Hello,

We supply automation to firms that assemble small electrical and mechanical parts. Many of them still pick parts out of bulk by hand. We want to offer them a bench-top delta robot cell with two vibrating tray feeders. It should take two kinds of part from bulk, find them in any position, check each one and place it in front of the machine. We expect to sell 150 a year.

The parts are flat, 2 to 25 mm across, and weigh up to 2 g. We need 5,000 placed an hour, repeating within 0.05 mm, over a field of 300 x 200 mm where the customer's carrier stands. Some customers will fit their own gripper. It has an M5 thread, and gripper and part together weigh up to 0.5 kg. Each kind of part needs a store of at least 5 litres, loaded with up to 10 kg.

The cell must stay within 700 mm wide, 950 mm deep and 1,050 mm high with the robot moving, and weigh no more than 90 kg. It bolts to the bench with M10 bolts. The halls are indoors and a little dusty.

Each site has 220 V single phase, with 1.5 kW to spare, and air at 2 to 5 bar through a G1/4 fitting. The line has its own guards and controller, and the cell must work with both. Operators teach positions standing beside the robot, so teaching has to follow ISO 10218-1.

Our works does sheet metal, machining, welding, moulding, printing, coating and electronics assembly. We also have regular suppliers for castings, forgings, extrusions, springs, motors and controls.

Please send us a proposal.

Regards

**Design reasoning**

## What 5,000 parts an hour asks of the robot

5,000 an hour is 0.72 s a part. I design for 0.6 s, to leave time for feeding and vision.

The worst load is the 0.5 kg gripper. With an estimated 0.5 kg of platform and tool and half of 0.6 kg of rods, 1.3 kg moves. At 35 m/s² that is a 45 N reaction on the frame. If one 180 mm arm takes it all, with gravity: 1.3 x (35 + 9.8) x 0.18 = 10.5 N m, before the inertia of the arm and the motor's rotor.

A full store puts about 50 N on whatever lies under its outlet (60 x 202 mm, 215 mm of parts at 2 kg/l).

## Where everything stands

The carrier needs the front, so the stores go behind. Parts run forward along two level chutes into two trays under the robot, and the electrics go overhead.

| Choice | Taken | Rejected, and why |
|---|---|---|
| Frame | C-frame on two rear columns | Four 40 mm corner posts: 320 mm between them for a 300 mm field, and no carrier from the side |
| Store | Hoppers behind, vibrating chutes | Hoppers over the trays: they hide the parts from the camera and stand in the arms' way |
| Shoulder drive | 60 mm servo with 20:1 gearbox | The same motor direct: 1.27 N m against 10.5 |
| Rod joints | Balls in sprung cups | Rod ends: about 15° of swing, where the far corners take 47° |
| Tray drive | Four voice coils | One magnet: it bounces parts but cannot walk them sideways |

## Holding the hub still from behind

The hub's centre hangs 339 mm ahead of the columns' middle. Each column is 40 x 150 x 2 tube, I = 1.86 million mm⁴. Under 45 N upright their bending moves the hub by F·a²·L/EI = 45 x 339² x 601 / (210,000 x 3.72 million) = 0.004 mm, and the top rails' bending adds about 0.006 mm. Two 40 mm square tubes as columns would give about 0.1 mm, twice the placing tolerance.

Sideways the columns are weaker: as free cantilevers their bending alone gives 0.034 mm, and the hub's overhang adds twist. Two crossbeams tie them; the sway that remains has to be worked out. Fore and aft, gussets stiffen both ends.

## Three shoulders

Arms are 180 mm, rods 400 mm, and the shoulder axes lie 110 mm from the hub's centre. The field and both trays use shoulder angles from -30° to 85°.

| Axis | Needs | Has |
|---|---|---|
| Shoulder | 10.5 N m; 680°/s (estimate) | gearbox 20 N m rated, 60 peak; motor 1.27 x 20 = 25 N m before losses; 3,000 rpm / 20 = 900°/s |
| Nozzle turn | 0.038 N m for a 57 mm, 0.5 kg cube through 180° in 0.3 s | 0.055 N m running |
| Tray, ±1.5 mm | 1.2 mm near 66 Hz (estimate) | 4 coils of 4 N, 8 N peak |

The gearbox's output bearings carry the arm directly. Dowels locate each motor plate, and a 4 mm setting pin holds the arm level while its encoder is zeroed.

Each end of a rod pair has a spring that pulls both cups onto 12 mm balls with 18 + 7.5 x 5.7 = 61 N. This takes up the play, and in a crash the cups come off. Acetal liners run dry on hardened studs.

## A tool that turns, sucks and gives way

A hollow-shaft stepper stands on the platform and passes the vacuum. An Oldham coupling gives the holder torque only; two small bearings carry the load. The M5 thread takes the customer's gripper or our needle.

The needle's 2 mm bore at 0.8 bar holds 0.25 N; lifting a 2 g part at full acceleration takes 0.09 N. It yields 2 mm at touch-down.

## Getting parts to lie where the camera sees them

Each hopper holds 6.0 litres to the brim. Its spout ends 21 mm above the chute's underside, and a gate sets the bed. The chute's drive stands on four firm buffers of 70 N/mm, because the load sits 71 mm behind their middle: 50 x 71 / (4 x 70 x 45²) = 0.006 rad, or 0.36° of tilt.

The trays are 170 x 210 mm inside and 20 mm deep, with a 3 mm translucent floor over a backlight. Each housing stands on soft buffers, which keep most of its shaking from the deck. One camera looks down through the hub. A second, on the base, looks up through a mirror and a ring light to check the part on its way.

## Pieces for 150 machines a year

This volume pays for no moulds or dies, so shapes are cut, bent, sawn, milled or turned.

| Pieces | Material | Process, and what it asks |
|---|---|---|
| Base, columns, top frame, gussets, lifting eyes | S235 | Sawn tube and laser-cut plate, welded; vent holes in closed tubes, threads in the tubes as rivet nuts after coating |
| Cabinet | DC01, 1.2 mm | Laser, fold, weld; inside bends of one thickness |
| Hub deck, hub plate | 6061 | Laser; dowel holes finished on the mill |
| Motor plates, platform | 6061 | Milled |
| Upper arms | 7075 | Milled in one with the crossbar |
| Hoppers, chutes, brackets | 304 | Laser, fold, hoppers and chutes welded; hardened clinch nuts where sheet needs a thread |
| Feeder floors, sides, cradles, frames | 6061 | Laser from plate; screw holes and threads made in a jig |
| Ball studs | 420 | Turned, hardened, ground |
| Cups; liners | 6061; acetal | Turned; cups then milled open for the ball |
| Quill, nozzle holder, needles | 303 | Turned |
| Trays | acetal | Routed from both sides |
| Five circuit boards | FR4 | Etched and populated |

Bought: servos, gearboxes, drives, computer, cameras, pendant, voice coils, chute drives, switchgear, air units and carbon tube.

## Power, stopping and lines that move

Mains sits on the left rail with its own ducts, 24 V and the stop circuit on the right. The fan blows along the drives' fins, and both vents have filter mats.

A stop brakes the arms first. After 0.3 s it removes torque and drops two contactors in series. The suction valve keeps its state without current, so the part stays on the tool. Rear sockets take the line's guards and signals. In teach mode a three-position switch on the pendant replaces the guards, and the drives hold 25°/s.

Vacuum tube and motor lead pass down the hub's bore, along the front arm and one rod, with a loop at each joint.

## Building it and getting back in

1. Weld, drill and coat the frame; set the rivet nuts.
2. Build the hub with gearboxes and arms, hang it, then add adapters and motors, which would cover screws if fitted earlier.
3. Fit chutes on their drives, then hoppers, feeders and lower camera.
4. Lay the wired mounting plate on the frame and lower the cabinet over it.
5. Hang the pendant, seat the rods, close the lid.

The upper camera lifts out through the mounting plate. Nozzles change by hand, and trays come off with four screws.

Four eyes welded to the sides of the top rails lift the cell, with its stores empty and the pendant and its cable taken off. The front and rear eyes are 280 mm apart, with the centre of mass about midway. Handles on the rear columns would sit some 190 mm behind it, and the front would have to be held too. The slings hang from a spreader beam 440 mm wide, at least 1 m above the eyes, so they clear the cabinet. If two eyes take all 75 kg, each bears 368 N, and its rail bends at the column with 368 x 260 / 4,740 = 20 MPa, of the steel's 235.

## Check against the brief

| Target | Verdict |
|---|---|
| 700 x 950 x 1,050 mm, moving | Met as modelled: about 590 x 845 x 944; the width stays open until the ring light has its new place |
| 90 kg | Met: 75 kg with empty stores |
| 5,000 an hour | To be tested; designed for 0.6 s, but a full payload slows in the far corners, and a pair of kinds that puts over 0.5 g on the finer needle may miss the rate; both cycles have to be worked out, and the buyer asked if such pairs occur |
| 0.05 mm | To be tested, and at risk: 1.5 arcmin of gear backlash is 0.08 mm at the elbow unless load keeps the teeth on one flank. A spring from each motor plate to its arm must do that; its pull has to be worked out, and loads the motor too |
| 300 x 200 mm field | Reach met for placing about 135 mm above the bench; on a carrier 100 mm high, a rear shoulder would pass its 90° limit at the far corners, so the buyer must give us its height. Clear depth missed. Only the front 146 mm is free of the ring light. The light, with its mirror and camera, must move beside the field, on the side where no carrier comes in, its centre at least 150 + 39 = 189 mm from the middle; the cell's width and the 0.6 s then have to be worked out again |
| Two kinds from bulk, found and checked | Provided for: a store and a tray each, one camera above and one below. Finding and checking, and whether 25 mm parts bridge in the 60 mm spout, to be tested |
| 2 to 25 mm parts | To be tested below 3 mm, where the needle, 3 mm across with a 2 mm bore, is too wide. A second nozzle comes in the box, its needle's tip 1.5 mm across with a 1 mm bore; the model shows only the first. At 0.8 bar it holds 0.79 x 0.08 = 0.06 N, and 0.5 g at full acceleration takes 0.0005 x (35 + 9.8) = 0.02 N. With a quarter of the bore's area it carries 2 / 4 = 0.5 g at full speed; a heavier second kind has to go slower |
| 2 g; 0.5 kg on M5 | 0.5 kg met by calculation, with the gripper centred; 1 mm off uses up the nozzle motor (0.038 + 0.0175 N m), so an uneven one must turn slower. 2 g to be tested: moved sideways at 35 m/s², it needs a friction of 0.07 / 0.23 = 0.3 at the needle. Oily steel gives about half that, so both needles need rubber tips |
| 5 litres, 10 kg | Volume met: 6.0 litres. 10 kg pulls 98 x 102 / 71 = 141 N on the upper of the two M4 screws at the hopper's front, if the bracket at its side takes none; their nuts in 1 mm sheet, and chute tilt under load, to be tested |
| 220 V, 1.5 kW | Not shown: 6.8 A is an estimate, and 6.8 x 220 = 1,496 W leaves no reserve. Steady draw and peaks have to be worked out over a cycle, and the drives capped to suit |
| 2 to 5 bar, G1/4 | Fitting met; 0.8 bar of suction from a 2 bar supply is in doubt, as common ejectors need about 4 bar: one made for 2 bar must be found and tested, or a vacuum pump fitted |
| M10 bench bolts | Met: four 11 mm holes |
| Line guards and controller | A socket for each, with three inputs and three outputs for signals; the buyer has to say if the line's controller can use them |
| ISO 10218-1 teaching | Provided for; the tool's speed, at most 250 mm/s, and stop circuit to be tested |
| Dusty hall | Cabinet vents filtered, but the cabinet is open below through the hub's bore, which needs a cover round the lines; ball joints are unsealed and need wiping, and their wear has to be tested |

Another trade-off I accept:

- The needle stays 5 mm from a tray's walls and 8 mm from a chute's lip, so parts there wait for the next shake.

Two I don't accept:

- The work zone is open and relies on the line's guards. The buyer has to confirm that they close it on every side.
- The shoulders have no hard stops; the controller limits them. Each motor plate needs fixed stops just outside -30° and 90°, worked out for an arm at full speed.

The model that follows doesn't yet have the stops, arm springs, moved ring light, finer needle, rubber tips or bore cover. All of them must be in it before we release the cell for building.

design.py (build123d, millimetres) builds the pieces and their assembly, and ends with product, the parts list, where each made piece names the folder of its shop programs. Its other words: bodies: what moves as one, the first standing still; joins: how the copies of a body hold; joints: a tree, each at 0 in the pose drawn; stops: copies that meet at the end of a range; loops: pins that close a linkage; couples: gears, screws, belts and cables; springs: their two ends; cables: drawn only; order: each copy with the way it comes from, and how far; show: about six seconds of the product at work; yearly: how many are made in a year; spec: the ratings, loads, sizes and flows of such a product; drives: what moves each axis; tools: tool points with their payload. Part 1 of 6:

FILE: design.py
"""Bench-top delta robot cell: welded C-frame, overhead cabinet, three geared arms, two tray feeders, two cameras."""

import math
from collections import defaultdict
from contextlib import contextmanager
from functools import cache

from build123d import *


UP, DOWN, LEFT, RIGHT, FORE, AFT = (0, 0, 1), (0, 0, -1), (-1, 0, 0), (1, 0, 0), (0, -1, 0), (0, 1, 0)
SIDES = (-1, 1)
ON_FLOOR = (Align.CENTER, Align.CENTER, Align.MIN)
PITCH = {2: 0.4, 2.5: 0.45, 3: 0.5, 4: 0.7, 5: 0.8, 6: 1.0}
CLEAR = {2.5: 2.9, 3: 3.4, 4: 4.5, 5: 5.5, 6: 6.6}
LOOSE = 5.5  # for M4 in welded or folded sheet, whose holes stray
CLINCH_HOLE, CLINCH_STUD_L = 5.4, 10  # M4 self-clinching nut and stud
RIVET_NUTS = {4: (6, 9, 11.5, 5.5), 6: (9, 12, 16, 7.5)}  # countersunk blind rivet nuts: hole, head, length, where the thread begins
LEAD_IN = 0.5
EDGE_BREAK = 0.3  # on cut edges that a hand meets; not drawn
TAG_T = 0.8  # ring terminal
WASHERS = {4: (8, 0.5), 6: (11, 0.7)}  # DIN 6798 A: outside, thickness
SUNK_HEAD = 2.24  # ISO 10642 head, in thread diameters

# Base
HALF, BASE_FRONT, BACK = 200, -256, 270
BASE_RAIL_W, BASE_RAIL_H, BASE_RAIL_WALL = 20, 40, 1.5  # tubes under the deck
BASE_CROSS_Y = 100
DECK_T = 4
DECK_TOP = BASE_RAIL_H + DECK_T
LEDGE_W, LEDGE_FRONT, LEDGE_RIM = 52, -166, 12
FOOT_T, FOOT_W, FOOT_OUT, FOOT_HOLE, FOOT_YS = 12, 40, 27, 11, (-220, 234)  # M10 bench bolts
VENT_HOLE = 4  # lets the air out of a tube while it is welded

# Columns and top frame
TUBE_W, TUBE_H, TUBE_WALL = 40, 50, 2
HUB_RAIL_WALL = 3
COLUMN_D, COLUMN_TOP = 150, 645
COLUMN_FRONT, COLUMN_X, INNER = BACK - COLUMN_D, HALF - TUBE_W / 2, HALF - TUBE_W
COLUMN_Y = BACK - COLUMN_D / 2
UPPER_SLOT, LOWER_SLOT = (175, 460, 54, 20), (148, 80, 40, 18)  # y, z, height, width
INNER_NUTS = [(132, 279), (132, 429), (132, 579), (157, 595)]  # y, z: spare threads in a column's inner face, each closed by a screw
HOSE_WAY_D = 12  # behind the regulator
FRAME_TOP, FRAME_FRONT, CORNER = COLUMN_TOP + TUBE_H, -302, 10
HUB_RAIL_YS = (FRAME_FRONT + TUBE_W / 2, 20)
RISER_D, RISER_YS = 22, (160, 205)  # cable ways from column to cabinet
BEAM_Z = 330
GUSSET_T, UPPER_GUSSET_X, LOWER_GUSSET_X = 5, 173, 193
UPPER_GUSSET = [(0, 0), (138, 0), (138, -23, 6), (50, -57, 45), (26, -252, 6), (0, -252)]  # forward of the column, below the rail
LOWER_GUSSET = [(0, 0), (123, 0), (123, 16, 8), (46, 40, 30), (20, 112, 5), (0, 112)]  # forward of the column, above the deck
HANGER_W, HANGER_H, HANGER_Z = 140, 104, 317
HANGER_SCREWS = [(56, 290), (30, 361)]  # x, z
EYE_T, EYE_W, EYE_OUT, EYE_R, EYE_HOLE, EYE_YS = 8, 40, 40, 18, 14, (-140, 140)  # lifting eyes, ahead of the centre of mass and behind it

# Cabinet
SHEET_T = 1.2
CABINET_H, CABINET_FRONT, CABINET_CHAMFER = 233, -311, 20
LID_Z = FRAME_TOP + CABINET_H
TOP_FLANGE, FOOT_FLANGE = 22, 37
LID_SIDE_SCREWS = [(HALF - 13, y) for y in (-280, -146, -12, 122, 252)]
LID_FRONT_SCREWS = [(x, CABINET_FRONT + 13) for x in (-160, 0, 160)]
LID_BACK_SCREWS = [(x, BACK - 13) for x in (-60, 60)]
CABINET_SCREW_X, CABINET_SCREW_YS = 171, (-250, -80, 90)
VENT_Y, VENT_Z, VENT_SIDE, VENT_T = -169, 812, 85, 8
VENT_MAT, VENT_LIP = (81, 81, 2), 0.8  # the filter mat is tucked in behind a lip
FAN_SIDE, FAN_T, FAN_BORE, FAN_PITCH = 80, 25, 76, 71.5  # 80 mm fan
INLET_AT, INLET_CUT, INLET_PITCH = (-140, 830), (27.5, 47.5), 40  # IEC 60320 C14 inlet with switch and fuse
LINE_SOCKET_AT, SIGNAL_SOCKET_AT, LINE_SOCKET_D = (176, 790), (176, 840), 16  # M16 sockets for the line's guards, and for its signals
COUPLER_Y, COUPLERS = -260, {"Network": (891, (17, 15)), "USB": (862, (9, 14))}  # in the left wall: z, and the cut-out
EARTH_STUD_AT, LID_EARTH_AT, FRAME_EARTH_AT = (-150, 785), (-100, 150), (50, HUB_RAIL_YS[1])
SUPPLY_SIZE, SUPPLY_PITCH, SUPPLY_AT = (215, 115, 30), (150, 50), (0, 858)  # x, z: the 24 V unit lies on the back wall, terminals down
MODE_SWITCH_AT, MODE_NOTCH = (0, 870), (3.2, 12.95)  # y, z: key switch for automatic or teach, in the right wall

# Pendant
PENDANT_W, PENDANT_H, PENDANT_D, PENDANT_R, PENDANT_WALL = 336, 278, 58, 34, 3
PENDANT_Z, PENDANT_BACK = 805, CABINET_FRONT - 2
PENDANT_NOTCH = (64, 96, 28)  # half width at its floor and at its mouth, depth
PENDANT_STUDS = [(x, z) for x in (-100, 100) for z in (-70, 60)]
HANGER_NECK, HANGER_HEAD, KEYHOLE_D, KEYHOLE_LIFT = 6.5, 10, 15, 14  # the pendant hangs in keyholes
KEYHOLE_COVER, KEYHOLE_COVER_Z = (40, 180, 10), 810  # a blind pocket closes each pair of keyholes from inside
PENDANT_SOCKET_AT, PLUG_AXIS, PLUG_REACH = (195, 130), 22, 32  # y, z: low on the right column, so that the loose cable lies on the bench
SOCKET_PLATE, SOCKET_PLATE_PITCH, SOCKET_WAY_D = (64, 32), 46, 26
HOOK_ATS = [(203, 880), (-100, 735)]  # y, z on the right wall: one takes the spare turns, the other leads the cable above arm 2's elbow
HOOK_W, HOOK_OUT, HOOK_LIP, HOOK_H = 30, 34, 16, 34
HOOK_SCREWS = [(-8, 26), (8, 26)]
BEZEL_W, BEZEL_H, BEZEL_T, BEZEL_DROP, SCREEN_W, SCREEN_H = 260, 202, 3, 19, 208, 151
PANEL_CUT = (244, 186)
BUTTON_XS, BUTTON_RISE, BUTTON_HOLE = (-134, -100, 98, 134), 103, 22.3  # IEC 60947-5-1, 22 mm
BUTTON_TRAVEL = 3
ENABLING_AT, ENABLING_RECESS, ENABLING_HOLE, ENABLING_TRAVEL = (-140, -10), (36, 80, 10), 16, 4  # in its back, under the left hand
GLAND_X, GLAND_D, SLEEVE_D, SLEEVE_L = 116, 20, 13, 35

# Electrics on the mounting plate
PANEL_T, PANEL_HALF, PANEL_FRONT, PANEL_BACK = 3, 160, -288, 246
PANEL_TOP = FRAME_TOP + PANEL_T
PANEL_SCREW_X, PANEL_BACK_SCREW = 148, (130, 240)
PANEL_WAY, PANEL_WAY_AT = (58, 78), (-3, -38)  # the upper camera lifts out through this opening
PANEL_SLOT, PANEL_SLOT_AT = (140, 26), (80, -188)  # opening for the leads to the hub
DRIVE_SIZE, DRIVE_PITCH, DRIVE_ATS = (150, 42, 140), 162, [(-48, y) for y in (-256, -196, -136)]  # the fan blows along their fins
COMPUTER_SIZE, COMPUTER_PITCH, COMPUTER_AT = (50, 120, 110), 132, (130, -190)  # it stands on its edge
FILTER_SIZE, FILTER_PITCH, FILTER_AT = (46, 64, 30), 75, (-109, -45)
EJECTOR_SIZE, EJECTOR_PITCH, EJECTOR_AT = (32, 70, 22), 80, (-56, -45)
IO_BOARD, IO_PITCH, IO_AT = (110, 84), (100, 74), (83, -41)
PANEL_EARTH_AT, PANEL_EARTH_WAY = (95, 12), (44, 18)
DIN_W, DIN_H, DIN_L, DIN_PITCH, DIN_STOP = 35, 7.5, 216, 170, 6  # EN 60715 top-hat rails 35 x 7.5, and the width of an end stop
DIN_X, DIN_UNIT_L, DIN_TERMINAL_H = 80, 80, 28  # each row has 20 of wiring room at both end faces, and then a duct
DIN_UNITS = {  # width, poles and height
    "Circuit breaker": (36, 2, 75), "Contactor": (45, 6, 85), "Mains block": (20, 3, 52), "Earth block": (38, 6, 52),
    "Return block": (56, 9, 52), "Terminal row": (56, 8, 52), "Safety relay": (45, 6, 110), "Feeder terminals": (35, 5, 52),
}
DIN_ROWS = {  # from the back: mains on the left rail, 24 V and the stop circuit on the right one
    -1: ("Circuit breaker", "Contactor", "Contactor", "Mains block", "Mains block", "Earth block"),
    1: ("Return block", "Terminal row", "Safety relay", "Feeder terminals"),
}
DUCT_W, DUCT_H, DUCT_WALL, DUCT_SLOT, DUCT_PITCH = 20, 60, 1.2, 8, 12
DUCTS = {  # the axis that a line runs along, its middle, and each length's start and size; the lines meet in open cells
    "mains outer": ("y", -150, [(-270, 144), (-78, 60), (30, 216)]),
    "mains cross": ("x", 12, [(-132, 108)]),
    "mains inner": ("y", -10, [(30, 216)]),
    "low inner": ("y", 10, [(30, 216)]),
    "low outer": ("y", 150, [(-78, 60), (30, 216)]),
    "low cross": ("x", -102, [(-120, 144), (72, 60)]),
    "drives": ("y", 53, [(-270, 144)]),
    "left wall": ("y", -187, [(-78, 216)]),
}
IO_PORTS = {"supply": (-34, 34), "feeders": (-14, 34), "chutes": (14, 34), "motor supply": (33, 34), "bus": (-34, -34), "vacuum": (-14, -34),
    "valves": (6, -34), "light": (30, -34), "nozzle": (47, 0)}
BOARD_T, BOARD_HOLE, LOW_POST, HIGH_POST = 1.6, 3.2, 8, 20

# Delta linkage
HUB_Y, SHOULDER_Z, SHOULDER_R = -144, 539, 110
ARM_L, ROD_L, ROD_GAP, WRIST_R = 180, 400, 80, 46
PLATFORM_AT = (-6, -270, 223)
SHOULDER_RANGE = (-30, 90)  # downward from level
GEAR_RATIO, LAST_STAGE = 20, 4

# Hub
HUB_DECK_T, HUB_DECK_HALF, HUB_DECK_FRONT, HUB_DECK_BACK = 10, 169, -293, 31
HUB_DECK_SCREW_XS = (-140, -100, 100, 140)
HUB_T, HUB_OUT, HUB_FACE = 20, 155, (-66, -17)
HUB_TOP = COLUMN_TOP - HUB_DECK_T
HUB_BORE, HUB_SCREW_R, HUB_DOWEL_R, HUB_DOWEL_DEEP, DOWEL_D = 60, 52, 45, 12, 5
DOWEL_PLAY, DOWEL_PRESS, DOWEL_DEEP, HUB_SINK, ARM_SINK = 0.02, 0.02, 10, 7, 4.5  # pins are m6
DIAMOND_LAND = 1.2  # the second dowel of each pair is a diamond pin, g6 at its head, which takes 0.05 of error in the pitch
LEAD_WAY, LEAD_WAY_D = (93, -97), 26  # out from the hub's centre, and along the axis: a motor's leads rise here, their drive ends first
SWITCH_WAY, SMALL_WAY_D = (149, -207), 16
HUB_CLIP_AT, HUB_CLIP_THREAD = (11, -48), 8  # from the hub's centre: a P-clip under the hub plate holds the tool lines
PLATE_W, PLATE_T, PLATE_FACE, PLATE_DROP, PLATE_CHAMFER = 90, 22, -20, 42, 9
PLATE_RISE = HUB_TOP - HUB_T - SHOULDER_Z
PLATE_RECESS, PLATE_RECESS_DEEP, PLATE_RECESS_R = 68, 6, 8
PLATE_EYE_X, PLATE_EYE_RISE, PLATE_EYE_D = 37, 55, 6.6
PLATE_SCREW_X, PLATE_DOWEL_X = 18, 35
ZERO_R, ZERO_D, ZERO_DEEP = 40, 4, 10  # a setting pin through the arm into the motor plate holds the arm level while its encoder is zeroed

# Servo motor and gearbox, along the shoulder axis from the arm's middle plane
FLANGE, PILOT_D, BOLT_CIRCLE, MOTOR_SHAFT = 60, 50, 70, 14  # 60 mm servo face: pilot 50, four holes on 70
GEAR_SEAT = PLATE_FACE - PLATE_T + PLATE_RECESS_DEEP
GEAR_FLANGE_T, GEAR_D, GEAR_END, MOTOR_FACE = 8, 58, -85, -107
MOTOR_FLANGE_T, MOTOR_BODY_END, MOTOR_END = 7, -176, -214
ADAPTER_SCREW_R, ADAPTER_SCREW_ANGLES, ADAPTER_SINK = 26, (20, 110, 200, 290), 12
OUTPUT_D, OUTPUT_SPIGOT, OUTPUT_CIRCLE, OUTPUT_DOWEL = 40, 12, 28, 4
OUTPUT_SCREW_ANGLES = (45, 90, 135, 225, 270, 315)
PLUG_TOP, ENCODER_PLUG, POWER_PLUG = 44, (-212, -186), (-176, -144)

# Upper arm, ball joints and spring ties
ARM_T, ARM_ROOT_R, ARM_TIP_R, CROSSBAR_D, CROSSBAR_L = 16, 22, 5, 16, 42
ARM_BLEND = 5.5  # between web and crossbar
BALL_D, STUD_NECK, STUD_COLLAR, STUD_COLLAR_L, STUD_FLATS, STUD_THREAD_L = 12, 6, 15, 7, 13, 11
STUD_REACH = (ROD_GAP - CROSSBAR_L) / 2
STUD_RELIEF = (4.4, 2)  # diameter and width
CUP_D, CUP_NECK, CUP_SLEEVE, CUP_L, CUP_TAPER, CUP_FLAT, CUP_VENT = 24, 15, 19, 64, (32, 42), 22, 3
ROD_D, ROD_BORE, ROD_SOCKET, GLUE_GAP = 16, 14, 20, 0.1
LINER_D, LINER_DEEP, LINER_RIM, LINER_RIM_T, LINER_VENT = 16, 7.5, 19, 1, 4
BALL_BLEND = 2
LINER_BEAD, BEAD_AT, BEAD_GROOVE, GROOVE_AT = 0.3, 1.85, (16.8, 2), 1.8  # a bead on the liner snaps into a groove of the cup
BALL_PLAY = 0.04
SEAT_END, LINER_FLARE = 7, 35  # the seat ends so many degrees short of a half ball and then flares: only a crash lifts the cup off
PIN_D, PIN_L, PIN_AT = 4, 40, 28
SPOOL_D, SPOOL_L, SPOOL_ROOT, SPOOL_GROOVE = 11, 7, 5.95, 4.15
TIE_BUSH, TIE_BUSH_RIM, TIE_BUSH_L, TIE_BUSH_GAP = (6, 7), 11, 4, 2.3  # a slit bush with two flanges, between hook and spool
YOKE_WIRE, YOKE_TAIL, YOKE_LEG, YOKE_KNEE, YOKE_KNEE_R, YOKE_TIP_R = 2, 3, 4, 50, 6, 4
YOKE_HALF, YOKE_HOOK_R = (PIN_L - SPOOL_L) / 2, (TIE_BUSH[1] + YOKE_WIRE) / 2 + 0.03
TIE_WIRE, TIE_D, TIE_COILS, TIE_FREE, TIE_RATE, TIE_INITIAL = 1.6, 10, 15, 36.5, 7.5, 18  # rate in N/mm, initial tension in N

# Platform and tool, heights from the plane of the wrist balls
PLATFORM_T, PLATFORM_WEB, PLATFORM_EDGE_R = 14, 14, 6
PLATFORM_WINDOW = (27, 22, 10)  # out from the centre, length, width
STEPPER_SIDE, STEPPER_L, STEPPER_PITCH, STEPPER_PILOT, STEPPER_SHAFT = 28, 35, 23, 22, 5  # NEMA 11
STEPPER_FACE, STEPPER_TURN, STEPPER_SINK, STEPPER_THREAD, PILOT_L = PLATFORM_T / 2, -30, (5.5, 3), 4, 2  # counterbores DIN 974-1 for M2.5
STEPPER_CAP, SWIVEL, STEPPER_PLUG, STEPPER_PLUG_Z = (18, 7), (10, 12), (14, 9, 10), 37  # its encoder, air swivel and keyed plug
SWIVEL_TOP = STEPPER_FACE + STEPPER_L + STEPPER_CAP[1] + SWIVEL[1]
TOOL_CLIP_AT = (1, 20)  # beside the motor: a P-clip on the platform holds its lead and the vacuum tube
OLDHAM_D, OLDHAM_HUB, OLDHAM_DISC, OLDHAM_TENON, OLDHAM_HOLE = 9.5, 4, 4.7, (2, 1.9), 4  # the coupling passes only torque
SHAFT_END, SHAFT_FLAT, AIR_BORE = 0.5, 0.3, 3
AIR_LINK, AIR_LINK_GRIP = (3.2, 2), 6  # a soft tube through the coupling, pushed into both hollow shafts
SPINDLE_D, SPINDLE_RACE, SPINDLE_BEARING_D, SPINDLE_BEARING_W = 6, 7.2, 10, 3  # two MR106 bearings carry the tool
SPINDLE_BEARING_ZS, WAVE_WASHER = (-13.5, -24), (9.8, 8, 0.2, 0.6)  # outside, bore, strip, fitted height: it preloads both with 20 N
SNAP_WIRE, SNAP_GROOVE_R, SNAP_GAP = 0.8, 0.5, 1.5  # DIN 7993 A6
SNAP_Z = SPINDLE_BEARING_ZS[0] + SPINDLE_BEARING_W + SNAP_WIRE / 2
QUILL_FLANGE, QUILL_SEAT, QUILL_FIT, QUILL_PRESS, QUILL_NECK_Z = (20, 1.8), 3, 14, 0.02, -9  # the bearings' housing is pressed into the platform
QUILL_ROOM, QUILL_LAND, QUILL_KEY_WAY, SMALL_LEAD_IN = 11, 9, 4, 0.3
HOLDER_D, HOLDER_SHOULDER, HOLDER_GAP, HOLDER_TOP, HOLDER_END = 12, 7, 0.5, SHAFT_END - OLDHAM_DISC, -35
NOZZLE_D, NOZZLE_RIM, NOZZLE_L, NOZZLE_TIP, NOZZLE_THREAD_L = 14, 3, 11, 5, 7  # M5 nozzle thread
CORD, SEAL_GROOVE, SEAL_ROOM, NOZZLE_NECK = 1, 1.5, 0.8, 3.8  # its O-ring is squeezed 20%
NEEDLE_D, NEEDLE_BORE, TOOL_TIP = 3, 2, -62
NEEDLE_SHANK, NEEDLE_PLAY, NEEDLE_SHANK_L, NEEDLE_STROKE = 4, 0.03, 7, 2  # the needle gives way at touch-down
NEEDLE_PIN, NEEDLE_PIN_AT, NEEDLE_FLAT = (1.5, 6), (2.17, -5.75), 0.6  # a cross pin on a flat keeps it in and turns it
PIN_SPOT_D, PIN_SPOT_X = 2.5, 2.8  # a spot face in the nozzle's cone, where drill and pin start square
NEEDLE_SPRING, SPRING_BORE, SPRING_FITTED = (0.3, 2.6, 12, 13), 2.8, 10  # wire, outside, coils, free length: 1.5 to 2.4 N

# Tray feeders
FEEDER_X, FEEDER_W, FEEDER_L, FEEDER_FRONT = 92.5, 180, 270, -165
FEEDER_Y = FEEDER_FRONT + FEEDER_L / 2
BUFFER_D, BUFFER_H, BUFFER_SPOTS = 20, 20, [(x, y) for x in (-66, 66) for y in (-75, 35)]
BUFFER_THREAD, BUFFER_WAIST, BUFFER_RIM = 6, 12, 2  # soft: a feeder stands on them at 18 Hz, far below its working frequency
FEEDER_Z, FEEDER_FLOOR_T, FEEDER_SIDE_T, FEEDER_WALL_H, COVER_T = DECK_TOP + BUFFER_H, 10, 8, 46, 2
FEEDER_SIDE_X = (FEEDER_W - FEEDER_SIDE_T) / 2
FEEDER_FLOOR_SCREW_YS, FEEDER_END_SCREW_ZS = (-110, 0, 110), (8, 36)
FEEDER_SLOTS, FEEDER_SLOT, FEEDER_SLOT_Z, FEEDER_NOTCH = (-21, 0, 21), (13, 5), 16, (112, 3)
FEEDER_CABLE_HOLE, FEEDER_CABLE_Z = 10, 20
SHELF_L, SHELF_OUT, SHELF_Z, SHELF_DROP, KNOB_Y, KNOB_Z = 220, 16, 44, 31, 86, 24
SHELF_GAPS = [(10, 28), (42, 62)]  # between its tabs, from the middle
TRAY_L, TRAY_H, TRAY_ROOM, TRAY_DEEP, TRAY_R, TRAY_SINK = 230, 30, (170, 210), 20, 8, 2
TRAY_FLOOR, SHAKER_WINDOW = 3, (170, 208)  # the tray is hollow below, over an open frame: the backlight reaches its whole floor
TRAY_SHIFT = (TRAY_L - FEEDER_L) / 2
TRAY_SCREWS = [(x, y) for x in (-48, 48) for y in (-110, 110)]
SHAKER_T, SHAKER_GAP, SHAKER_STROKE = 4, 2, 1.5
CRADLE, CRADLE_T, CRADLE_WINDOW = (160, 224), 3, (110, 150)  # lies under the lamp board, and carries the frame on four posts
SHAKER_POSTS = [(x, y) for x in (-70, 70) for y in (-109, 109)]
MOUNT_SPOTS = [(x, y) for x in (-70, 70) for y in (-96, 96)]  # the cradle floats on four rubber mounts of 25 N/mm
MOUNT_D, MOUNT_H, MOUNT_PLATE, MOUNT_THREAD = 15, 25, 1.5, 6
COIL_SPOTS, COIL_D, COIL_H = [(x, y) for x in (-42, 42) for y in (-88, 88)], 26, 19
COIL_CORE, COIL_BORE, COIL_GAP = 14, 22, 0.8  # a coil hangs free in its magnet's gap, and may tilt 2 degrees
FEEDER_BOARD, FEEDER_BOARD_PITCH, LAMP_BOARD, LAMP_POST = (96, 130), (86, 120), (156, 196), 25
KEY_WAY = 6.4  # lamp board and cradle let a key through to the buffers' screws
FEEDER_PORT_Y, LAMP_PORT_Y, COIL_PORT = 57, 33, (40, 22)  # connectors on the boards

# Hoppers and chutes
HOPPER_T, HOPPER_W, HOPPER_L, HOPPER_TOP, HOPPER_NECK = 1, 152, 204, 440, 230
HOPPER_BOTTOM, SPOUT_XS = 191, (58, 120)  # the spout dips into the chute, and leaves a bed 20 deep between walls of 54
HOPPER_FRONT = COLUMN_FRONT + TUBE_W + DECK_T
HOPPER_OUTER = [(HOPPER_W, HOPPER_TOP), (HOPPER_W, 286), (SPOUT_XS[1], HOPPER_NECK), (SPOUT_XS[1], HOPPER_BOTTOM)]  # x, z
HOPPER_INNER = [(0.5, HOPPER_TOP), (0.5, 335), (SPOUT_XS[0], HOPPER_NECK), (SPOUT_XS[0], HOPPER_BOTTOM)]
HOPPER_EAR, HOPPER_EAR_Z = (38, 20, 30), 410  # across the column's back, along the hopper, and high
CHUTE_X, CHUTE_W, CHUTE_Z, CHUTE_FRONT, CHUTE_BACK = 89, 84, 170, 48, 374  # the lip stands over the tray's pocket
CHUTE_H, CHUTE_LIP, CHUTE_KNEE, CHUTE_SHOULDER = 55, 7, (128, 14), 160
GATE_TAB, GATE_SCREW, GATE_SET = 18, (31, 11), 9  # its screws lie up its slope and behind it, in slots: the gap is set from 3 to 21
CHUTE_SPARE = (271, 44)  # a spare thread in each wall, closed by a screw: y, and height
CHUTE_PLATE, CHUTE_PLATE_T, CHUTE_PLATE_Y = (112, 170), 3, 220
CHUTE_SCREWS = [(x, y) for x in (-49, 49) for y in (-69, -23, 23, 69)]
STAND_W, STAND_L, STAND_H, STAND_FOOT, STAND_Y = 76, 150, 26, 22, 195  # four firm rubber buffers keep it level under the hopper's load
STAND_SCREWS, VIBRATOR_SCREWS = [(x, y) for x in (-49, 49) for y in (-45, 45)], [(x, y) for x in (-22, 22) for y in (-45, 45)]
STAND_Z = DECK_TOP + BUFFER_H
STRAP_OUT, STRAP_X = 49, 14  # an earth strap bridges the buffers, from a stand's inner foot to the deck
VIBRATOR_GLAND_Y, GLAND_M12, MAINS_CORD = 68, (12, 8), 6  # its three-core cord enters from below, behind the stand

# Cameras and light
BRACKET_T = 2
CAMERA_SIDE, CAMERA_L, LENS_D, C_MOUNT = 29, 38, 28, 25.4  # C-mount, 1 in x 32
CAMERA_SCREWS = (8, 30)  # M3, from the camera's front
TOP_CAMERA_Y, TOP_LENS_L, TOP_CAMERA_WAY, TOP_CAMERA_LIFT = -48, 87, 40, 2
TOP_LENS_LOCKS = (-54, -79)
LIGHT_AT, LIGHT_D, LIGHT_H, LIGHT_Z, LIGHT_FACE, LIGHT_BORE, LIGHT_PITCH = (2, -210), 78, 21, 106, 56, 24, 52
LOW_CAMERA_X, LOW_LENS_L, CAMERA_FOOT, CAMERA_FOOT_PITCH = -70, 52, (40, 50, 12), 40
LOW_AXIS_Z = DECK_TOP + CAMERA_FOOT[2] + CAMERA_SIDE / 2
POST_X, POST_W, POST_WINDOW, POST_SCREWS = 41, 50, 38, [(10, -9), (10, 9)]
POST_FOOT_H, POST_SCREW_ZS = 35, (11, 28)
FOOT_SINK = 4.5
MIRROR, MIRROR_FOOT, MIRROR_RISE, MIRROR_SCREWS = (36, 54, 2), 24, 47, [(-37, -11), (-37, 11)]

# Units on the left column and under the hub deck
KEYPAD_SIZE, KEYPAD_Y, KEYPAD_Z, KEYPAD_FLANGE = (73, 82, 50), 193, 586, 109
KEYPAD_SCREWS = [(24, -49), (-24, 49)]  # forward and up from its middle
KEYPAD_POSTS = [(30, 14), (30, 33)]  # on its underside: forward, and out from the column
REGULATOR_OUT, REGULATOR_Y, REGULATOR_Z, REGULATOR_NECK = 36, 192, 201, 30
REGULATOR_PORT, GAUGE_DROP, G_QUARTER, ELBOW_AXIS = 23, -24, 13.16, 14.5  # G1/4 ports
REGULATOR_BRACKET, REGULATOR_SCREW_RISE, REGULATOR_PITCH = (48, 24), 14, 26
SWITCH_SIDE, SWITCH_D, SWITCH_AT, SWITCH_PITCH = 30, 25, (149, -225, 614), 20
SWITCH_SCREWS = [(108, -243), (124, -236)]


# ---------------------------------------------------------------- modelling aids


def on(point, z_dir=UP, x_dir=None):
    """A place whose z axis points along z_dir."""
    return Location(Plane(origin=tuple(point), z_dir=tuple(z_dir), x_dir=x_dir and tuple(x_dir)))


def polar(radius, angles):
    return [(radius * math.cos(math.radians(a)), radius * math.sin(math.radians(a))) for a in angles]


def grid(pitch_x, pitch_y, about=(0, 0)):
    return [(about[0] + i * pitch_x / 2, about[1] + j * pitch_y / 2) for i in SIDES for j in SIDES]


def outline(corners, plane=Plane.XY):
    """A face through the corners (x, y), or (x, y, radius) where one is rounded."""
    spots, runs = [Vector(*c[:2]) for c in corners], []
    for k, (corner, here) in enumerate(zip(corners, spots)):
        back, ahead = (spots[k - 1] - here).normalized(), (spots[(k + 1) % len(spots)] - here).normalized()
        radius, half = (*corner, 0)[2], math.radians(back.get_angle(ahead)) / 2
        leg = radius / math.tan(half)
        runs.append([here + back * leg, here + (back + ahead).normalized() * radius * (1 / math.sin(half) - 1), here + ahead * leg] if radius else [here])
    edges = []
    for run, following in zip(runs, runs[1:] + runs[:1]):
        if len(run) == 3:
            edges.append(Edge.make_three_point_arc(*run))
        if (following[0] - run[-1]).length > 1e-6:
            edges.append(Edge.make_line(run[-1], following[0]))
    face = Face(Wire(edges))
    return plane * (face if face.normal_at().Z > 0 else -face)


def folded(path, thickness, plane=Plane.XY):
    """The section of bent sheet. The metal lies left of the path; the inside radius is one thickness."""
    spots = [Vector(*p) for p in path]
    lefts = [Vector(0, 0, 1).cross(b - a).normalized() for a, b in zip(spots, spots[1:])]
    near, far = [], []
    for here, a, b in zip(spots, lefts[:1] + lefts, lefts + lefts[-1:]):
        turn, across = a.cross(b).Z, here + (a + b) * thickness / (1 + a.dot(b))
        near.append((here.X, here.Y, thickness * (2 * (turn > 1e-6) + (turn < -1e-6))))
        far.append((across.X, across.Y, thickness * ((turn > 1e-6) + 2 * (turn < -1e-6))))
    return outline(near + far[::-1], plane)


def turned(profile, mode=Mode.ADD):
    """Revolves the corners (radius, z) about z."""
    revolve(outline(profile, Plane.XZ), Axis.Z, mode=mode)


def block(xs, ys, zs, mode=Mode.ADD):
    """A block between two values on each axis."""
    with Locations(tuple(sum(span) / 2 for span in (xs, ys, zs))):
        Box(*(abs(b - a) for a, b in (xs, ys, zs)), mode=mode)


def pegs(points, way, diameter, length, mode=Mode.ADD):
    with Locations(*[on(p, way) for p in points]):
        Cylinder(diameter / 2, length, align=ON_FLOOR, mode=mode)


def holes(points, way, diameter, depth, mouth=0):
    """Holes that go in at the points along way, with a 90 degree countersink of the diameter mouth."""
    pegs(points, way, diameter, depth, Mode.SUBTRACT)
    if mouth:
        with Locations(*[on(p, way) for p in points]):
            Cone(mouth / 2, diameter / 2, (mouth - diameter) / 2, align=ON_FLOOR, mode=Mode.SUBTRACT)


def tapped(points, way, size, thread):
    """Blind threads, with the core hole three pitches deeper."""
    holes(points, way, size, thread)
    holes(points, way, round(size - PITCH[size], 1), thread + 3 * PITCH[size])


def nut_seats(points, way, size, wall):
    """Countersunk holes for blind rivet nuts in a tube's wall."""
    hole, head, *_ = RIVET_NUTS[size]
    holes(points, way, hole, wall, head)


def level(spots, z):
    return [(x, y, z) for x, y in spots]


def ring(outer, inner, zs, mode=Mode.ADD):
    turned([(inner / 2, zs[0]), (outer / 2, zs[0]), (outer / 2, zs[1]), (inner / 2, zs[1])], mode)


def box_tube(length, width, height, wall, mitres=()):
    """Steel tube along x about the origin; mitres names the ends (-1, 1) that are cut at 45 degrees, long side toward +y."""
    with BuildSketch(Plane.YZ) as section:
        RectangleRounded(width, height, 2 * wall)
        RectangleRounded(width - 2 * wall, height - 2 * wall, wall, mode=Mode.SUBTRACT)
    extrude(section.sketch, length / 2, both=True)
    for end in mitres:
        tip = end * length / 2
        extrude(outline([(tip + end, width / 2 + 1), (tip + end, -width / 2 - 1), (tip - end * (width + 1), -width / 2 - 1)]), height, both=True,
            mode=Mode.SUBTRACT)


def bent_wire(diameter, start, heading, toward, table):
    """Sweeps round stock along a bender's table: rows of (feed, turn about the stock, bend angle, radius)."""
    here, heading, toward, edges = Vector(start), Vector(heading), Vector(toward), []
    section = Plane(here, z_dir=heading) * Face(Wire.make_circle(diameter / 2))
    for feed, turn, angle, radius in table:
        edges.append(Edge.make_line(here, here + heading * feed))
        here, toward = here + heading * feed, toward.rotate(Axis((0, 0, 0), heading), turn)
        if angle:
            centre, about = here + toward * radius, Axis((0, 0, 0), heading.cross(toward))
            arc = [centre - toward.rotate(about, angle * f) * radius for f in (0, 0.5, 1)]
            edges.append(Edge.make_three_point_arc(*arc))
            here, heading, toward = arc[2], heading.rotate(about, angle), toward.rotate(about, angle)
    sweep(section, Wire(edges))


def from_hub(arm, out, along):
    """A spot in plan, from the hub's centre: out along that arm, and along its shoulder axis."""
    spot = Vector(along, -out).rotate(Axis.Z, 120 * arm)
    return spot.X, spot.Y


ARMS = range(3)
BOLT_SPOTS = polar(BOLT_CIRCLE / 2, (45, 135, 225, 315))
OUTPUT_SCREWS = polar(OUTPUT_CIRCLE / 2, OUTPUT_SCREW_ANGLES)
ADAPTER_SCREWS = polar(ADAPTER_SCREW_R, ADAPTER_SCREW_ANGLES)
HUB_SCREWS = polar(HUB_SCREW_R, (30, 150, 270))
HUB_DOWELS = polar(HUB_DOWEL_R, (0, 180))
PLATE_SCREWS = [from_hub(k, SHOULDER_R + s * PLATE_SCREW_X, PLATE_FACE - PLATE_T / 2) for k in ARMS for s in SIDES]
PLATE_DOWELS = [from_hub(k, SHOULDER_R + s * PLATE_DOWEL_X, PLATE_FACE - PLATE_T / 2) for k in ARMS for s in SIDES]
CAMERA_BRACKET_SCREWS = [(34, -9), (34, 9)]  # backward and aside from the upper camera's axis
KEY_WAYS = [(x, y - TRAY_SHIFT) for x, y in BUFFER_SPOTS]
HOSE_WAY = (REGULATOR_Y + REGULATOR_PORT + ELBOW_AXIS, REGULATOR_Z + GAUGE_DROP)
LID_SCREWS = [(s * x, y) for s in SIDES for x, y in LID_SIDE_SCREWS] + LID_FRONT_SCREWS + LID_BACK_SCREWS
STEPPER_SCREWS = polar(STEPPER_PITCH / math.sqrt(2), range(45 + STEPPER_TURN, 360, 90))
P_CLIP_D, P_CLIP_W, P_CLIP_BAND, P_CLIP_SCREW = 8, 10, 1.2, 12  # the screw lies so far beside what the clip holds
TOOL_CLIP = Rot(0, 0, STEPPER_TURN) * Pos(*TOOL_CLIP_AT, STEPPER_FACE) * Rot(0, 0, 90)
TOOL_CLIP_SCREW = tuple((TOOL_CLIP * Pos(P_CLIP_SCREW, 0, 0)).position)
HUB_CLIP_SCREW = (HUB_CLIP_AT[0] + P_CLIP_SCREW, HUB_CLIP_AT[1], 0)
PANEL_SCREWS = [(s * x, y) for x, y in [*[(PANEL_SCREW_X, y) for y in HUB_RAIL_YS], PANEL_BACK_SCREW] for s in SIDES]


# ---------------------------------------------------------------- welded frame


@cache
def make_base_deck():
    ledge = -HALF - LEDGE_W
    edge = [(-HALF, BASE_FRONT, 3), (HALF, BASE_FRONT, 3), (HALF, BACK, 3), (-HALF, BACK, 3), (-HALF, COLUMN_FRONT), (ledge, COLUMN_FRONT, 4),
        (ledge, LEDGE_FRONT, 4), (-HALF, LEDGE_FRONT)]
    light_x, light_y = LIGHT_AT
    with BuildPart() as deck:
        extrude(outline(edge), DECK_T)
        holes([(s * FEEDER_X + x, FEEDER_Y + y, 0) for s in SIDES for x, y in BUFFER_SPOTS], UP, CLEAR[6], DECK_T)
        holes([(s * CHUTE_X + x, STAND_Y + y, 0) for s in SIDES for x, y in STAND_SCREWS], UP, CLEAR[6], DECK_T)
        holes([(light_x + x, light_y + y, 0) for x, y in POST_SCREWS + MIRROR_SCREWS], UP, 4, DECK_T)
        holes([(s * STRAP_X, STAND_Y, 0) for s in SIDES], UP, 4, DECK_T)
        holes([(LOW_CAMERA_X - CAMERA_L / 2, light_y + s * CAMERA_FOOT_PITCH / 2, 0) for s in SIDES], UP, 4, DECK_T)
    return deck.part


def base_rail(length, mitres):
    with BuildPart() as rail:
        box_tube(length, BASE_RAIL_W, BASE_RAIL_H, BASE_RAIL_WALL, mitres)
        holes([(0, -BASE_RAIL_W / 2, 0)], AFT, VENT_HOLE, BASE_RAIL_WALL)
    return rail.part


@cache
def make_base_side_rail():
    return base_rail(BACK - BASE_FRONT, SIDES)


@cache
def make_base_end_rail():
    return base_rail(2 * HALF, SIDES)


@cache
def make_base_cross_rail():
    return base_rail(2 * (HALF - BASE_RAIL_W), ())


@cache
def make_ledge_rim():
    front, back, out, inner = LEDGE_FRONT, COLUMN_FRONT, -LEDGE_W, LEDGE_RIM - LEDGE_W
    with BuildPart() as rim:
        extrude(outline([(0, front), (0, front + LEDGE_RIM), (inner, front + LEDGE_RIM, 6), (inner, back - LEDGE_RIM, 6), (0, back - LEDGE_RIM), (0, back),
            (out, back, 4), (out, front, 4)]), FOOT_T)
    return rim.part


@cache
def make_foot_tab():
    with BuildPart() as tab:
        extrude(outline([(0, -FOOT_W / 2), (FOOT_OUT, -FOOT_W / 2, 10), (FOOT_OUT, FOOT_W / 2, 10), (0, FOOT_W / 2)]), FOOT_T)
        holes([(FOOT_OUT / 2, 0, 0)], UP, FOOT_HOLE, FOOT_T)
    return tab.part


OUTER_NUTS = {side: [] for side in SIDES}
OUTER_NUTS[-1] += [(KEYPAD_Y - y, KEYPAD_Z + z) for y, z in KEYPAD_SCREWS] + [(REGULATOR_Y + s * REGULATOR_PITCH / 2, REGULATOR_Z + REGULATOR_SCREW_RISE)
    for s in SIDES]
OUTER_NUTS[1] += [(PENDANT_SOCKET_AT[0] + s * SOCKET_PLATE_PITCH / 2, PENDANT_SOCKET_AT[1]) for s in SIDES]


def column(side):
    """Stands on its origin; side -1 is the left one, with the keypad unit and the regulator, and the right one carries the pendant's socket."""
    height, outer = COLUMN_TOP - DECK_TOP, side * TUBE_W / 2
    with BuildPart() as tube:
        with BuildSketch():
            RectangleRounded(TUBE_W, COLUMN_D, 2 * TUBE_WALL)
            RectangleRounded(TUBE_W - 2 * TUBE_WALL, COLUMN_D - 2 * TUBE_WALL, TUBE_WALL, mode=Mode.SUBTRACT)
        extrude(amount=height)
        for (y, z, tall, wide), depth in ((UPPER_SLOT, TUBE_WALL), (LOWER_SLOT, TUBE_W)):
            with BuildSketch(Plane.YZ.offset(outer)):
                with Locations((y - COLUMN_Y, z - DECK_TOP)):
                    SlotOverall(tall, wide, rotation=90)
            extrude(amount=-side * depth, mode=Mode.SUBTRACT)
        nut_seats([(outer, y - COLUMN_Y, z - DECK_TOP) for y, z in OUTER_NUTS[side]], (-side, 0, 0), 4, TUBE_WALL)
        nut_seats([(-outer, y - COLUMN_Y, z - DECK_TOP) for y, z in INNER_NUTS], (side, 0, 0), 4, TUBE_WALL)
        nut_seats([(0, COLUMN_D / 2, HOPPER_EAR_Z - DECK_TOP)], FORE, 4, TUBE_WALL)
        (y, z), diameter = (HOSE_WAY, HOSE_WAY_D) if side < 0 else (PENDANT_SOCKET_AT, SOCKET_WAY_D)
        holes([(outer, y - COLUMN_Y, z - DECK_TOP)], (-side, 0, 0), diameter, TUBE_WALL)
    return tube.part


@cache
def make_left_column():
    return column(-1)


@cache
def make_right_column():
    return column(1)


TOP_RAIL_L = BACK - FRAME_FRONT - CORNER
TOP_RAIL_Y = BACK - TOP_RAIL_L / 2


def top_rail(side):
    """Lies along x with its outer face toward +y, mitred at the machine's back."""
    with BuildPart() as rail:
        box_tube(TOP_RAIL_L, TUBE_W, TUBE_H, TUBE_WALL, (-side,))
        nut_seats([(-side * (y - TOP_RAIL_Y), CABINET_SCREW_X - COLUMN_X, TUBE_H / 2) for y in CABINET_SCREW_YS], DOWN, 4, TUBE_WALL)
        holes([(-side * (y - TOP_RAIL_Y), 0, TUBE_H / 2) for y in RISER_YS], DOWN, RISER_D, TUBE_H)
    return rail.part


@cache
def make_left_top_rail():
    return top_rail(-1)


@cache
def make_right_top_rail():
    return top_rail(1)


@cache
def make_back_top_rail():
    with BuildPart() as rail:
        box_tube(2 * HALF, TUBE_W, TUBE_H, TUBE_WALL, SIDES)
        nut_seats([(s * PANEL_BACK_SCREW[0], PANEL_BACK_SCREW[1] - BACK + TUBE_W / 2, TUBE_H / 2) for s in SIDES], DOWN, 4, TUBE_WALL)
    return rail.part


@cache
def make_hub_rail():
    with BuildPart() as rail:
        box_tube(2 * INNER, TUBE_W, TUBE_H, HUB_RAIL_WALL)
        nut_seats([(x, 0, -TUBE_H / 2) for x in HUB_DECK_SCREW_XS], UP, 6, HUB_RAIL_WALL)
        nut_seats([(x, 0, TUBE_H / 2) for x in (-PANEL_SCREW_X, FRAME_EARTH_AT[0], PANEL_SCREW_X)], DOWN, 4, HUB_RAIL_WALL)
    return rail.part


@cache
def make_crossbeam():
    with BuildPart() as beam:
        box_tube(2 * INNER, TUBE_W, TUBE_H, BASE_RAIL_WALL)
        holes([(0, 0, -TUBE_H / 2)], UP, VENT_HOLE, BASE_RAIL_WALL)
    return beam.part


@cache
def make_corner_cap():
    with BuildPart() as cap:
        extrude(outline([(0, -CORNER / 2), (TUBE_W - CORNER, -CORNER / 2), (TUBE_W, CORNER / 2), (0, CORNER / 2)]), TUBE_H / 2, both=True)
    return cap.part


@cache
def make_upper_gusset():
    with BuildPart() as gusset:
        extrude(outline(UPPER_GUSSET), GUSSET_T / 2, both=True)
    return gusset.part


@cache
def make_lower_gusset():
    with BuildPart() as gusset:
        extrude(outline(LOWER_GUSSET), GUSSET_T / 2, both=True)
    return gusset.part

@cache
def make_hopper_hanger():
    with BuildPart() as hanger:
        with BuildSketch():
            RectangleRounded(HANGER_W, HANGER_H, 6)
        extrude(amount=DECK_T)
        holes([(s * x, z - HANGER_Z, DECK_T) for s in SIDES for x, z in HANGER_SCREWS], DOWN, CLEAR[4], DECK_T, mouth=SUNK_HEAD * 4)
    return hanger.part


@cache
def make_lifting_eye():
    """Stands out along x from a top rail's side."""
    half = EYE_W / 2
    with BuildPart() as eye:
        extrude(outline([(0, -half), (EYE_OUT, -half, EYE_R), (EYE_OUT, half, EYE_R), (0, half)], Plane.XZ), EYE_T / 2, both=True)
        holes([(EYE_OUT / 2, -EYE_T / 2, 0)], AFT, EYE_HOLE, EYE_T)
    return eye.part


# ---------------------------------------------------------------- cabinet; heights from the top of the frame

SIDE_FRONT = CABINET_FRONT + CABINET_CHAMFER


def cabinet_side(side):
    with BuildPart() as wall:
        path = [(-side * FOOT_FLANGE, 0), (0, 0), (0, CABINET_H), (-side * TOP_FLANGE, CABINET_H)]
        extrude(folded(path[::side], SHEET_T, Plane.XZ.offset(-BACK)), BACK - SIDE_FRONT)
        vent = (VENT_Y, VENT_Z - FRAME_TOP)
        holes([(0, *vent)], (-side, 0, 0), FAN_BORE, SHEET_T)
        holes([(0, y, z) for y, z in grid(FAN_PITCH, FAN_PITCH, vent)], (-side, 0, 0), CLEAR[3], SHEET_T)
        holes([(side * (x - HALF), y, CABINET_H) for x, y in LID_SIDE_SCREWS], DOWN, CLINCH_HOLE, SHEET_T)
        holes([(side * (CABINET_SCREW_X - HALF), y, 0) for y in CABINET_SCREW_YS], UP, LOOSE, SHEET_T)
        holes([(-side * TUBE_W / 2, y, 0) for y in RISER_YS], UP, RISER_D + 5, SHEET_T)
        if side > 0:
            key_y, key_z = MODE_SWITCH_AT[0], MODE_SWITCH_AT[1] - FRAME_TOP
            holes([(0, key_y, key_z)], LEFT, BUTTON_HOLE, SHEET_T)
            block((-SHEET_T, 0), (key_y - MODE_NOTCH[0] / 2, key_y + MODE_NOTCH[0] / 2), (key_z, key_z + MODE_NOTCH[1]), Mode.SUBTRACT)
            holes([(0, at[0] + y, at[1] + z - FRAME_TOP) for at in HOOK_ATS for y, z in HOOK_SCREWS], LEFT, CLINCH_HOLE, SHEET_T)
        else:
            for z, (wide, tall) in COUPLERS.values():
                block((0, SHEET_T), (COUPLER_Y - wide / 2, COUPLER_Y + wide / 2), (z - FRAME_TOP - tall / 2, z - FRAME_TOP + tall / 2), Mode.SUBTRACT)
    return wall.part


@cache
def make_cabinet_left():
    return cabinet_side(-1)


@cache
def make_cabinet_right():
    return cabinet_side(1)


@cache
def make_cabinet_front():
    flat, flange, relief = HALF - CABINET_CHAMFER, HALF - TOP_FLANGE - 8, 2
    reach = CABINET_CHAMFER - SHEET_T * math.sqrt(0.5)
    with BuildPart() as wall:
        extrude(folded([(-flat - reach, reach), (-flat, 0), (flat, 0), (flat + reach, reach)], SHEET_T), CABINET_H)
        for z in (0, CABINET_H):
            block((-flange - relief, flange + relief), (-1, 2 * SHEET_T), (z - 3 * SHEET_T, z + 3 * SHEET_T), Mode.SUBTRACT)
        extrude(folded([(CABINET_CHAMFER, CABINET_H), (0, CABINET_H), (0, 0), (CABINET_CHAMFER, 0)], SHEET_T, Plane.YZ), flange, both=True)
        holes([(x, y - CABINET_FRONT, CABINET_H) for x, y in LID_FRONT_SCREWS], DOWN, CLINCH_HOLE, SHEET_T)
        with BuildSketch(Plane.XZ):  # keyholes
            with Locations(*[(x, PENDANT_Z + z - FRAME_TOP + KEYHOLE_LIFT / 2) for x, z in PENDANT_STUDS]):
                SlotOverall(KEYHOLE_LIFT + HANGER_NECK, HANGER_NECK + 0.6, rotation=90)
                with Locations((0, KEYHOLE_LIFT / 2)):
                    Circle(KEYHOLE_D / 2)
        extrude(amount=-SHEET_T, mode=Mode.SUBTRACT)
    return wall.part


@cache
def make_keyhole_cover():
    """A shallow pan, welded all round on the front wall's inside with its corners closed"""
    wide, tall, deep = KEYHOLE_COVER
    with BuildPart() as cover:
        for plane, across, along in ((Plane.XZ, wide, tall), (Plane.YZ, tall, wide)):
            section = folded([(-across / 2, deep), (-across / 2, 0), (across / 2, 0), (across / 2, deep)], SHEET_T, plane)
            extrude(section, along / 2 - 3 * SHEET_T, both=True)
    return cover.part


@cache
def make_cabinet_back():
    half, flange, bend = HALF - SHEET_T, HALF - FOOT_FLANGE - 1, 2 * SHEET_T
    (inlet_x, inlet_z), (wide, tall) = INLET_AT, INLET_CUT
    with BuildPart() as wall:
        extrude(folded([(-TOP_FLANGE, 0), (0, 0), (0, CABINET_H), (-TOP_FLANGE, CABINET_H)], SHEET_T, Plane.YZ), half, both=True)
        for side in SIDES:  # the flanges stop short of those of the sides
            for z in (0, CABINET_H):
                block((side * flange, side * HALF), (-TOP_FLANGE, 1), (z - bend, z + bend), Mode.SUBTRACT)
        block((inlet_x - wide / 2, inlet_x + wide / 2), (-SHEET_T, 0), (inlet_z - FRAME_TOP - tall / 2, inlet_z - FRAME_TOP + tall / 2), Mode.SUBTRACT)
        holes([(inlet_x + s * INLET_PITCH / 2, 0, inlet_z - FRAME_TOP) for s in SIDES], FORE, CLEAR[3], SHEET_T)
        holes([(x, 0, z - FRAME_TOP) for x, z in (LINE_SOCKET_AT, SIGNAL_SOCKET_AT)], FORE, LINE_SOCKET_D + 0.3, SHEET_T)
        holes([(x, 0, z - FRAME_TOP) for x, z in (EARTH_STUD_AT, *grid(*SUPPLY_PITCH, SUPPLY_AT))], FORE, CLEAR[4], SHEET_T)
        holes([(x, y - BACK, CABINET_H) for x, y in LID_BACK_SCREWS], DOWN, CLINCH_HOLE, SHEET_T)
    return wall.part


@cache
def make_cabinet_lid():
    flat = HALF - CABINET_CHAMFER
    with BuildPart() as lid:
        extrude(outline([(-flat, CABINET_FRONT, 3), (flat, CABINET_FRONT, 3), (HALF, SIDE_FRONT, 3), (HALF, BACK, 2), (-HALF, BACK, 2),
            (-HALF, SIDE_FRONT, 3)]), SHEET_T)
        holes(level(LID_SCREWS, 0), UP, LOOSE, SHEET_T)
        holes([(*LID_EARTH_AT, 0)], UP, 4, SHEET_T)
    return lid.part


def pair(about, pitch, axis):
    return [(about[0] + s * pitch / 2 * (axis == "x"), about[1] + s * pitch / 2 * (axis == "y")) for s in SIDES]


UNIT_SCREWS = [spot for at in DRIVE_ATS for spot in pair(at, DRIVE_PITCH, "x")] + pair(COMPUTER_AT, COMPUTER_PITCH, "y") + pair(FILTER_AT, FILTER_PITCH,
    "y") + pair(EJECTOR_AT, EJECTOR_PITCH, "y")
DIN_Y = PANEL_BACK - DIN_L / 2
DIN_SCREWS = grid(2 * DIN_X, DIN_PITCH, (0, DIN_Y))
PANEL_NUTS = UNIT_SCREWS + DIN_SCREWS


@cache
def make_mounting_plate():
    with BuildPart() as plate:
        with BuildSketch():
            with Locations((0, (PANEL_FRONT + PANEL_BACK) / 2)):
                RectangleRounded(2 * PANEL_HALF, PANEL_BACK - PANEL_FRONT, 5)
            with Locations(PANEL_WAY_AT):
                RectangleRounded(*PANEL_WAY, 12, mode=Mode.SUBTRACT)
            with Locations(PANEL_SLOT_AT):
                SlotOverall(*PANEL_SLOT, rotation=90, mode=Mode.SUBTRACT)
            with Locations((FRAME_EARTH_AT[0] - PANEL_EARTH_WAY[0] / 4, FRAME_EARTH_AT[1])):
                SlotOverall(*PANEL_EARTH_WAY, mode=Mode.SUBTRACT)
        extrude(amount=PANEL_T)
        holes(level(PANEL_SCREWS, 0), UP, LOOSE, PANEL_T)
        holes([(*PANEL_EARTH_AT, 0)], UP, 4, PANEL_T)
        holes(level(PANEL_NUTS, 0), UP, CLINCH_HOLE, PANEL_T)
        holes(level(grid(*IO_PITCH, IO_AT), 0), UP, CLEAR[3], PANEL_T)
    return plate.part


def bare_board(size, pitch):
    with BuildPart() as board:
        Box(*size, BOARD_T, align=ON_FLOOR)
        holes(level(grid(*pitch), 0), UP, BOARD_HOLE, BOARD_T)
    return board.part


@cache
def make_output_board():
    return bare_board(IO_BOARD, IO_PITCH)


@cache
def make_feeder_board():
    return bare_board(FEEDER_BOARD, FEEDER_BOARD_PITCH)


@cache
def make_lamp_board():
    with BuildPart() as board:
        add(bare_board(LAMP_BOARD, FEEDER_BOARD_PITCH))
        holes(level(KEY_WAYS, 0), UP, KEY_WAY, BOARD_T)
    return board.part


# ---------------------------------------------------------------- hub; spots from its centre


@cache
def make_hub_deck():
    camera = (0, TOP_CAMERA_Y - HUB_Y)
    with BuildPart() as deck:
        with BuildSketch():
            with Locations((0, (HUB_DECK_FRONT + HUB_DECK_BACK) / 2 - HUB_Y)):
                RectangleRounded(2 * HUB_DECK_HALF, HUB_DECK_BACK - HUB_DECK_FRONT, 5)
            Circle(HUB_BORE / 2, mode=Mode.SUBTRACT)
            with Locations(camera):
                Circle(TOP_CAMERA_WAY / 2, mode=Mode.SUBTRACT)
            with Locations(*[from_hub(k, *LEAD_WAY) for k in ARMS]):
                Circle(LEAD_WAY_D / 2, mode=Mode.SUBTRACT)
            with Locations((SWITCH_WAY[0], SWITCH_WAY[1] - HUB_Y)):
                Circle(SMALL_WAY_D / 2, mode=Mode.SUBTRACT)
        extrude(amount=HUB_DECK_T)
        holes([(x, y - HUB_Y, 0) for x in HUB_DECK_SCREW_XS for y in HUB_RAIL_YS], UP, CLEAR[6], HUB_DECK_T, mouth=SUNK_HEAD * 6)
        holes(level(HUB_SCREWS, 0), UP, CLEAR[6], HUB_DECK_T)
        holes(level(HUB_DOWELS, 0), UP, DOWEL_D + DOWEL_PLAY, HUB_DECK_T, mouth=DOWEL_D + 2 * LEAD_IN)
        holes([(aside, camera[1] + back, 0) for back, aside in CAMERA_BRACKET_SCREWS] + [(x, y - HUB_Y, 0) for x, y in SWITCH_SCREWS], UP, 4, HUB_DECK_T)
    return deck.part


@cache
def make_hub_plate():
    with BuildPart() as plate:
        extrude(outline([(*from_hub(k, HUB_OUT, along), 1) for k in ARMS for along in HUB_FACE]), HUB_T)
        holes([(0, 0, 0)], UP, HUB_BORE, HUB_T)
        holes([(0, TOP_CAMERA_Y - HUB_Y, 0)], UP, TOP_CAMERA_WAY, HUB_T)
        holes(level(PLATE_SCREWS, HUB_T), DOWN, CLEAR[6], HUB_T)
        holes(level(PLATE_SCREWS, HUB_T), DOWN, 11, HUB_SINK)
        holes(level(PLATE_DOWELS, 0), UP, DOWEL_D + DOWEL_PLAY, HUB_T, mouth=DOWEL_D + 2 * LEAD_IN)
        holes(level(HUB_DOWELS, HUB_T), DOWN, DOWEL_D - DOWEL_PRESS, HUB_DOWEL_DEEP, mouth=DOWEL_D + 2 * LEAD_IN)
        holes(level(HUB_SCREWS, HUB_T), DOWN, 6, HUB_T)
        tapped([HUB_CLIP_SCREW], UP, 4, HUB_CLIP_THREAD)
    return plate.part


# ---------------------------------------------------------------- shoulder: x outward, y downward, z along the axis


@cache
def make_motor_plate():
    half, back, middle = PLATE_W / 2, PLATE_FACE - PLATE_T, PLATE_FACE - PLATE_T / 2
    edge = [(-half, -PLATE_RISE), (half, -PLATE_RISE), (half, PLATE_DROP - PLATE_CHAMFER), (half - PLATE_CHAMFER, PLATE_DROP),
        (PLATE_CHAMFER - half, PLATE_DROP), (-half, PLATE_DROP - PLATE_CHAMFER)]
    with BuildPart() as plate:
        extrude(outline(edge, Plane.XY.offset(back)), PLATE_T)
        with BuildSketch(Plane.XY.offset(back)):
            RectangleRounded(PLATE_RECESS, PLATE_RECESS, PLATE_RECESS_R)
        extrude(amount=PLATE_RECESS_DEEP, mode=Mode.SUBTRACT)
        holes([(0, 0, GEAR_SEAT)], UP, PILOT_D, PLATE_T, mouth=PILOT_D + 2 * LEAD_IN)  # H7
        holes(level(BOLT_SPOTS, back), UP, 5, PLATE_T)
        holes([(s * PLATE_EYE_X, -PLATE_EYE_RISE, back) for s in SIDES], UP, PLATE_EYE_D, PLATE_T)
        tapped([(s * PLATE_SCREW_X, -PLATE_RISE, middle) for s in SIDES], AFT, 6, 14)
        holes([(s * PLATE_DOWEL_X, -PLATE_RISE, middle) for s in SIDES], AFT, DOWEL_D - DOWEL_PRESS, DOWEL_DEEP, mouth=DOWEL_D + 2 * LEAD_IN)
        holes([(ZERO_R, 0, PLATE_FACE)], DOWN, ZERO_D, ZERO_DEEP, mouth=ZERO_D + 2 * LEAD_IN)  # H7
    return plate.part
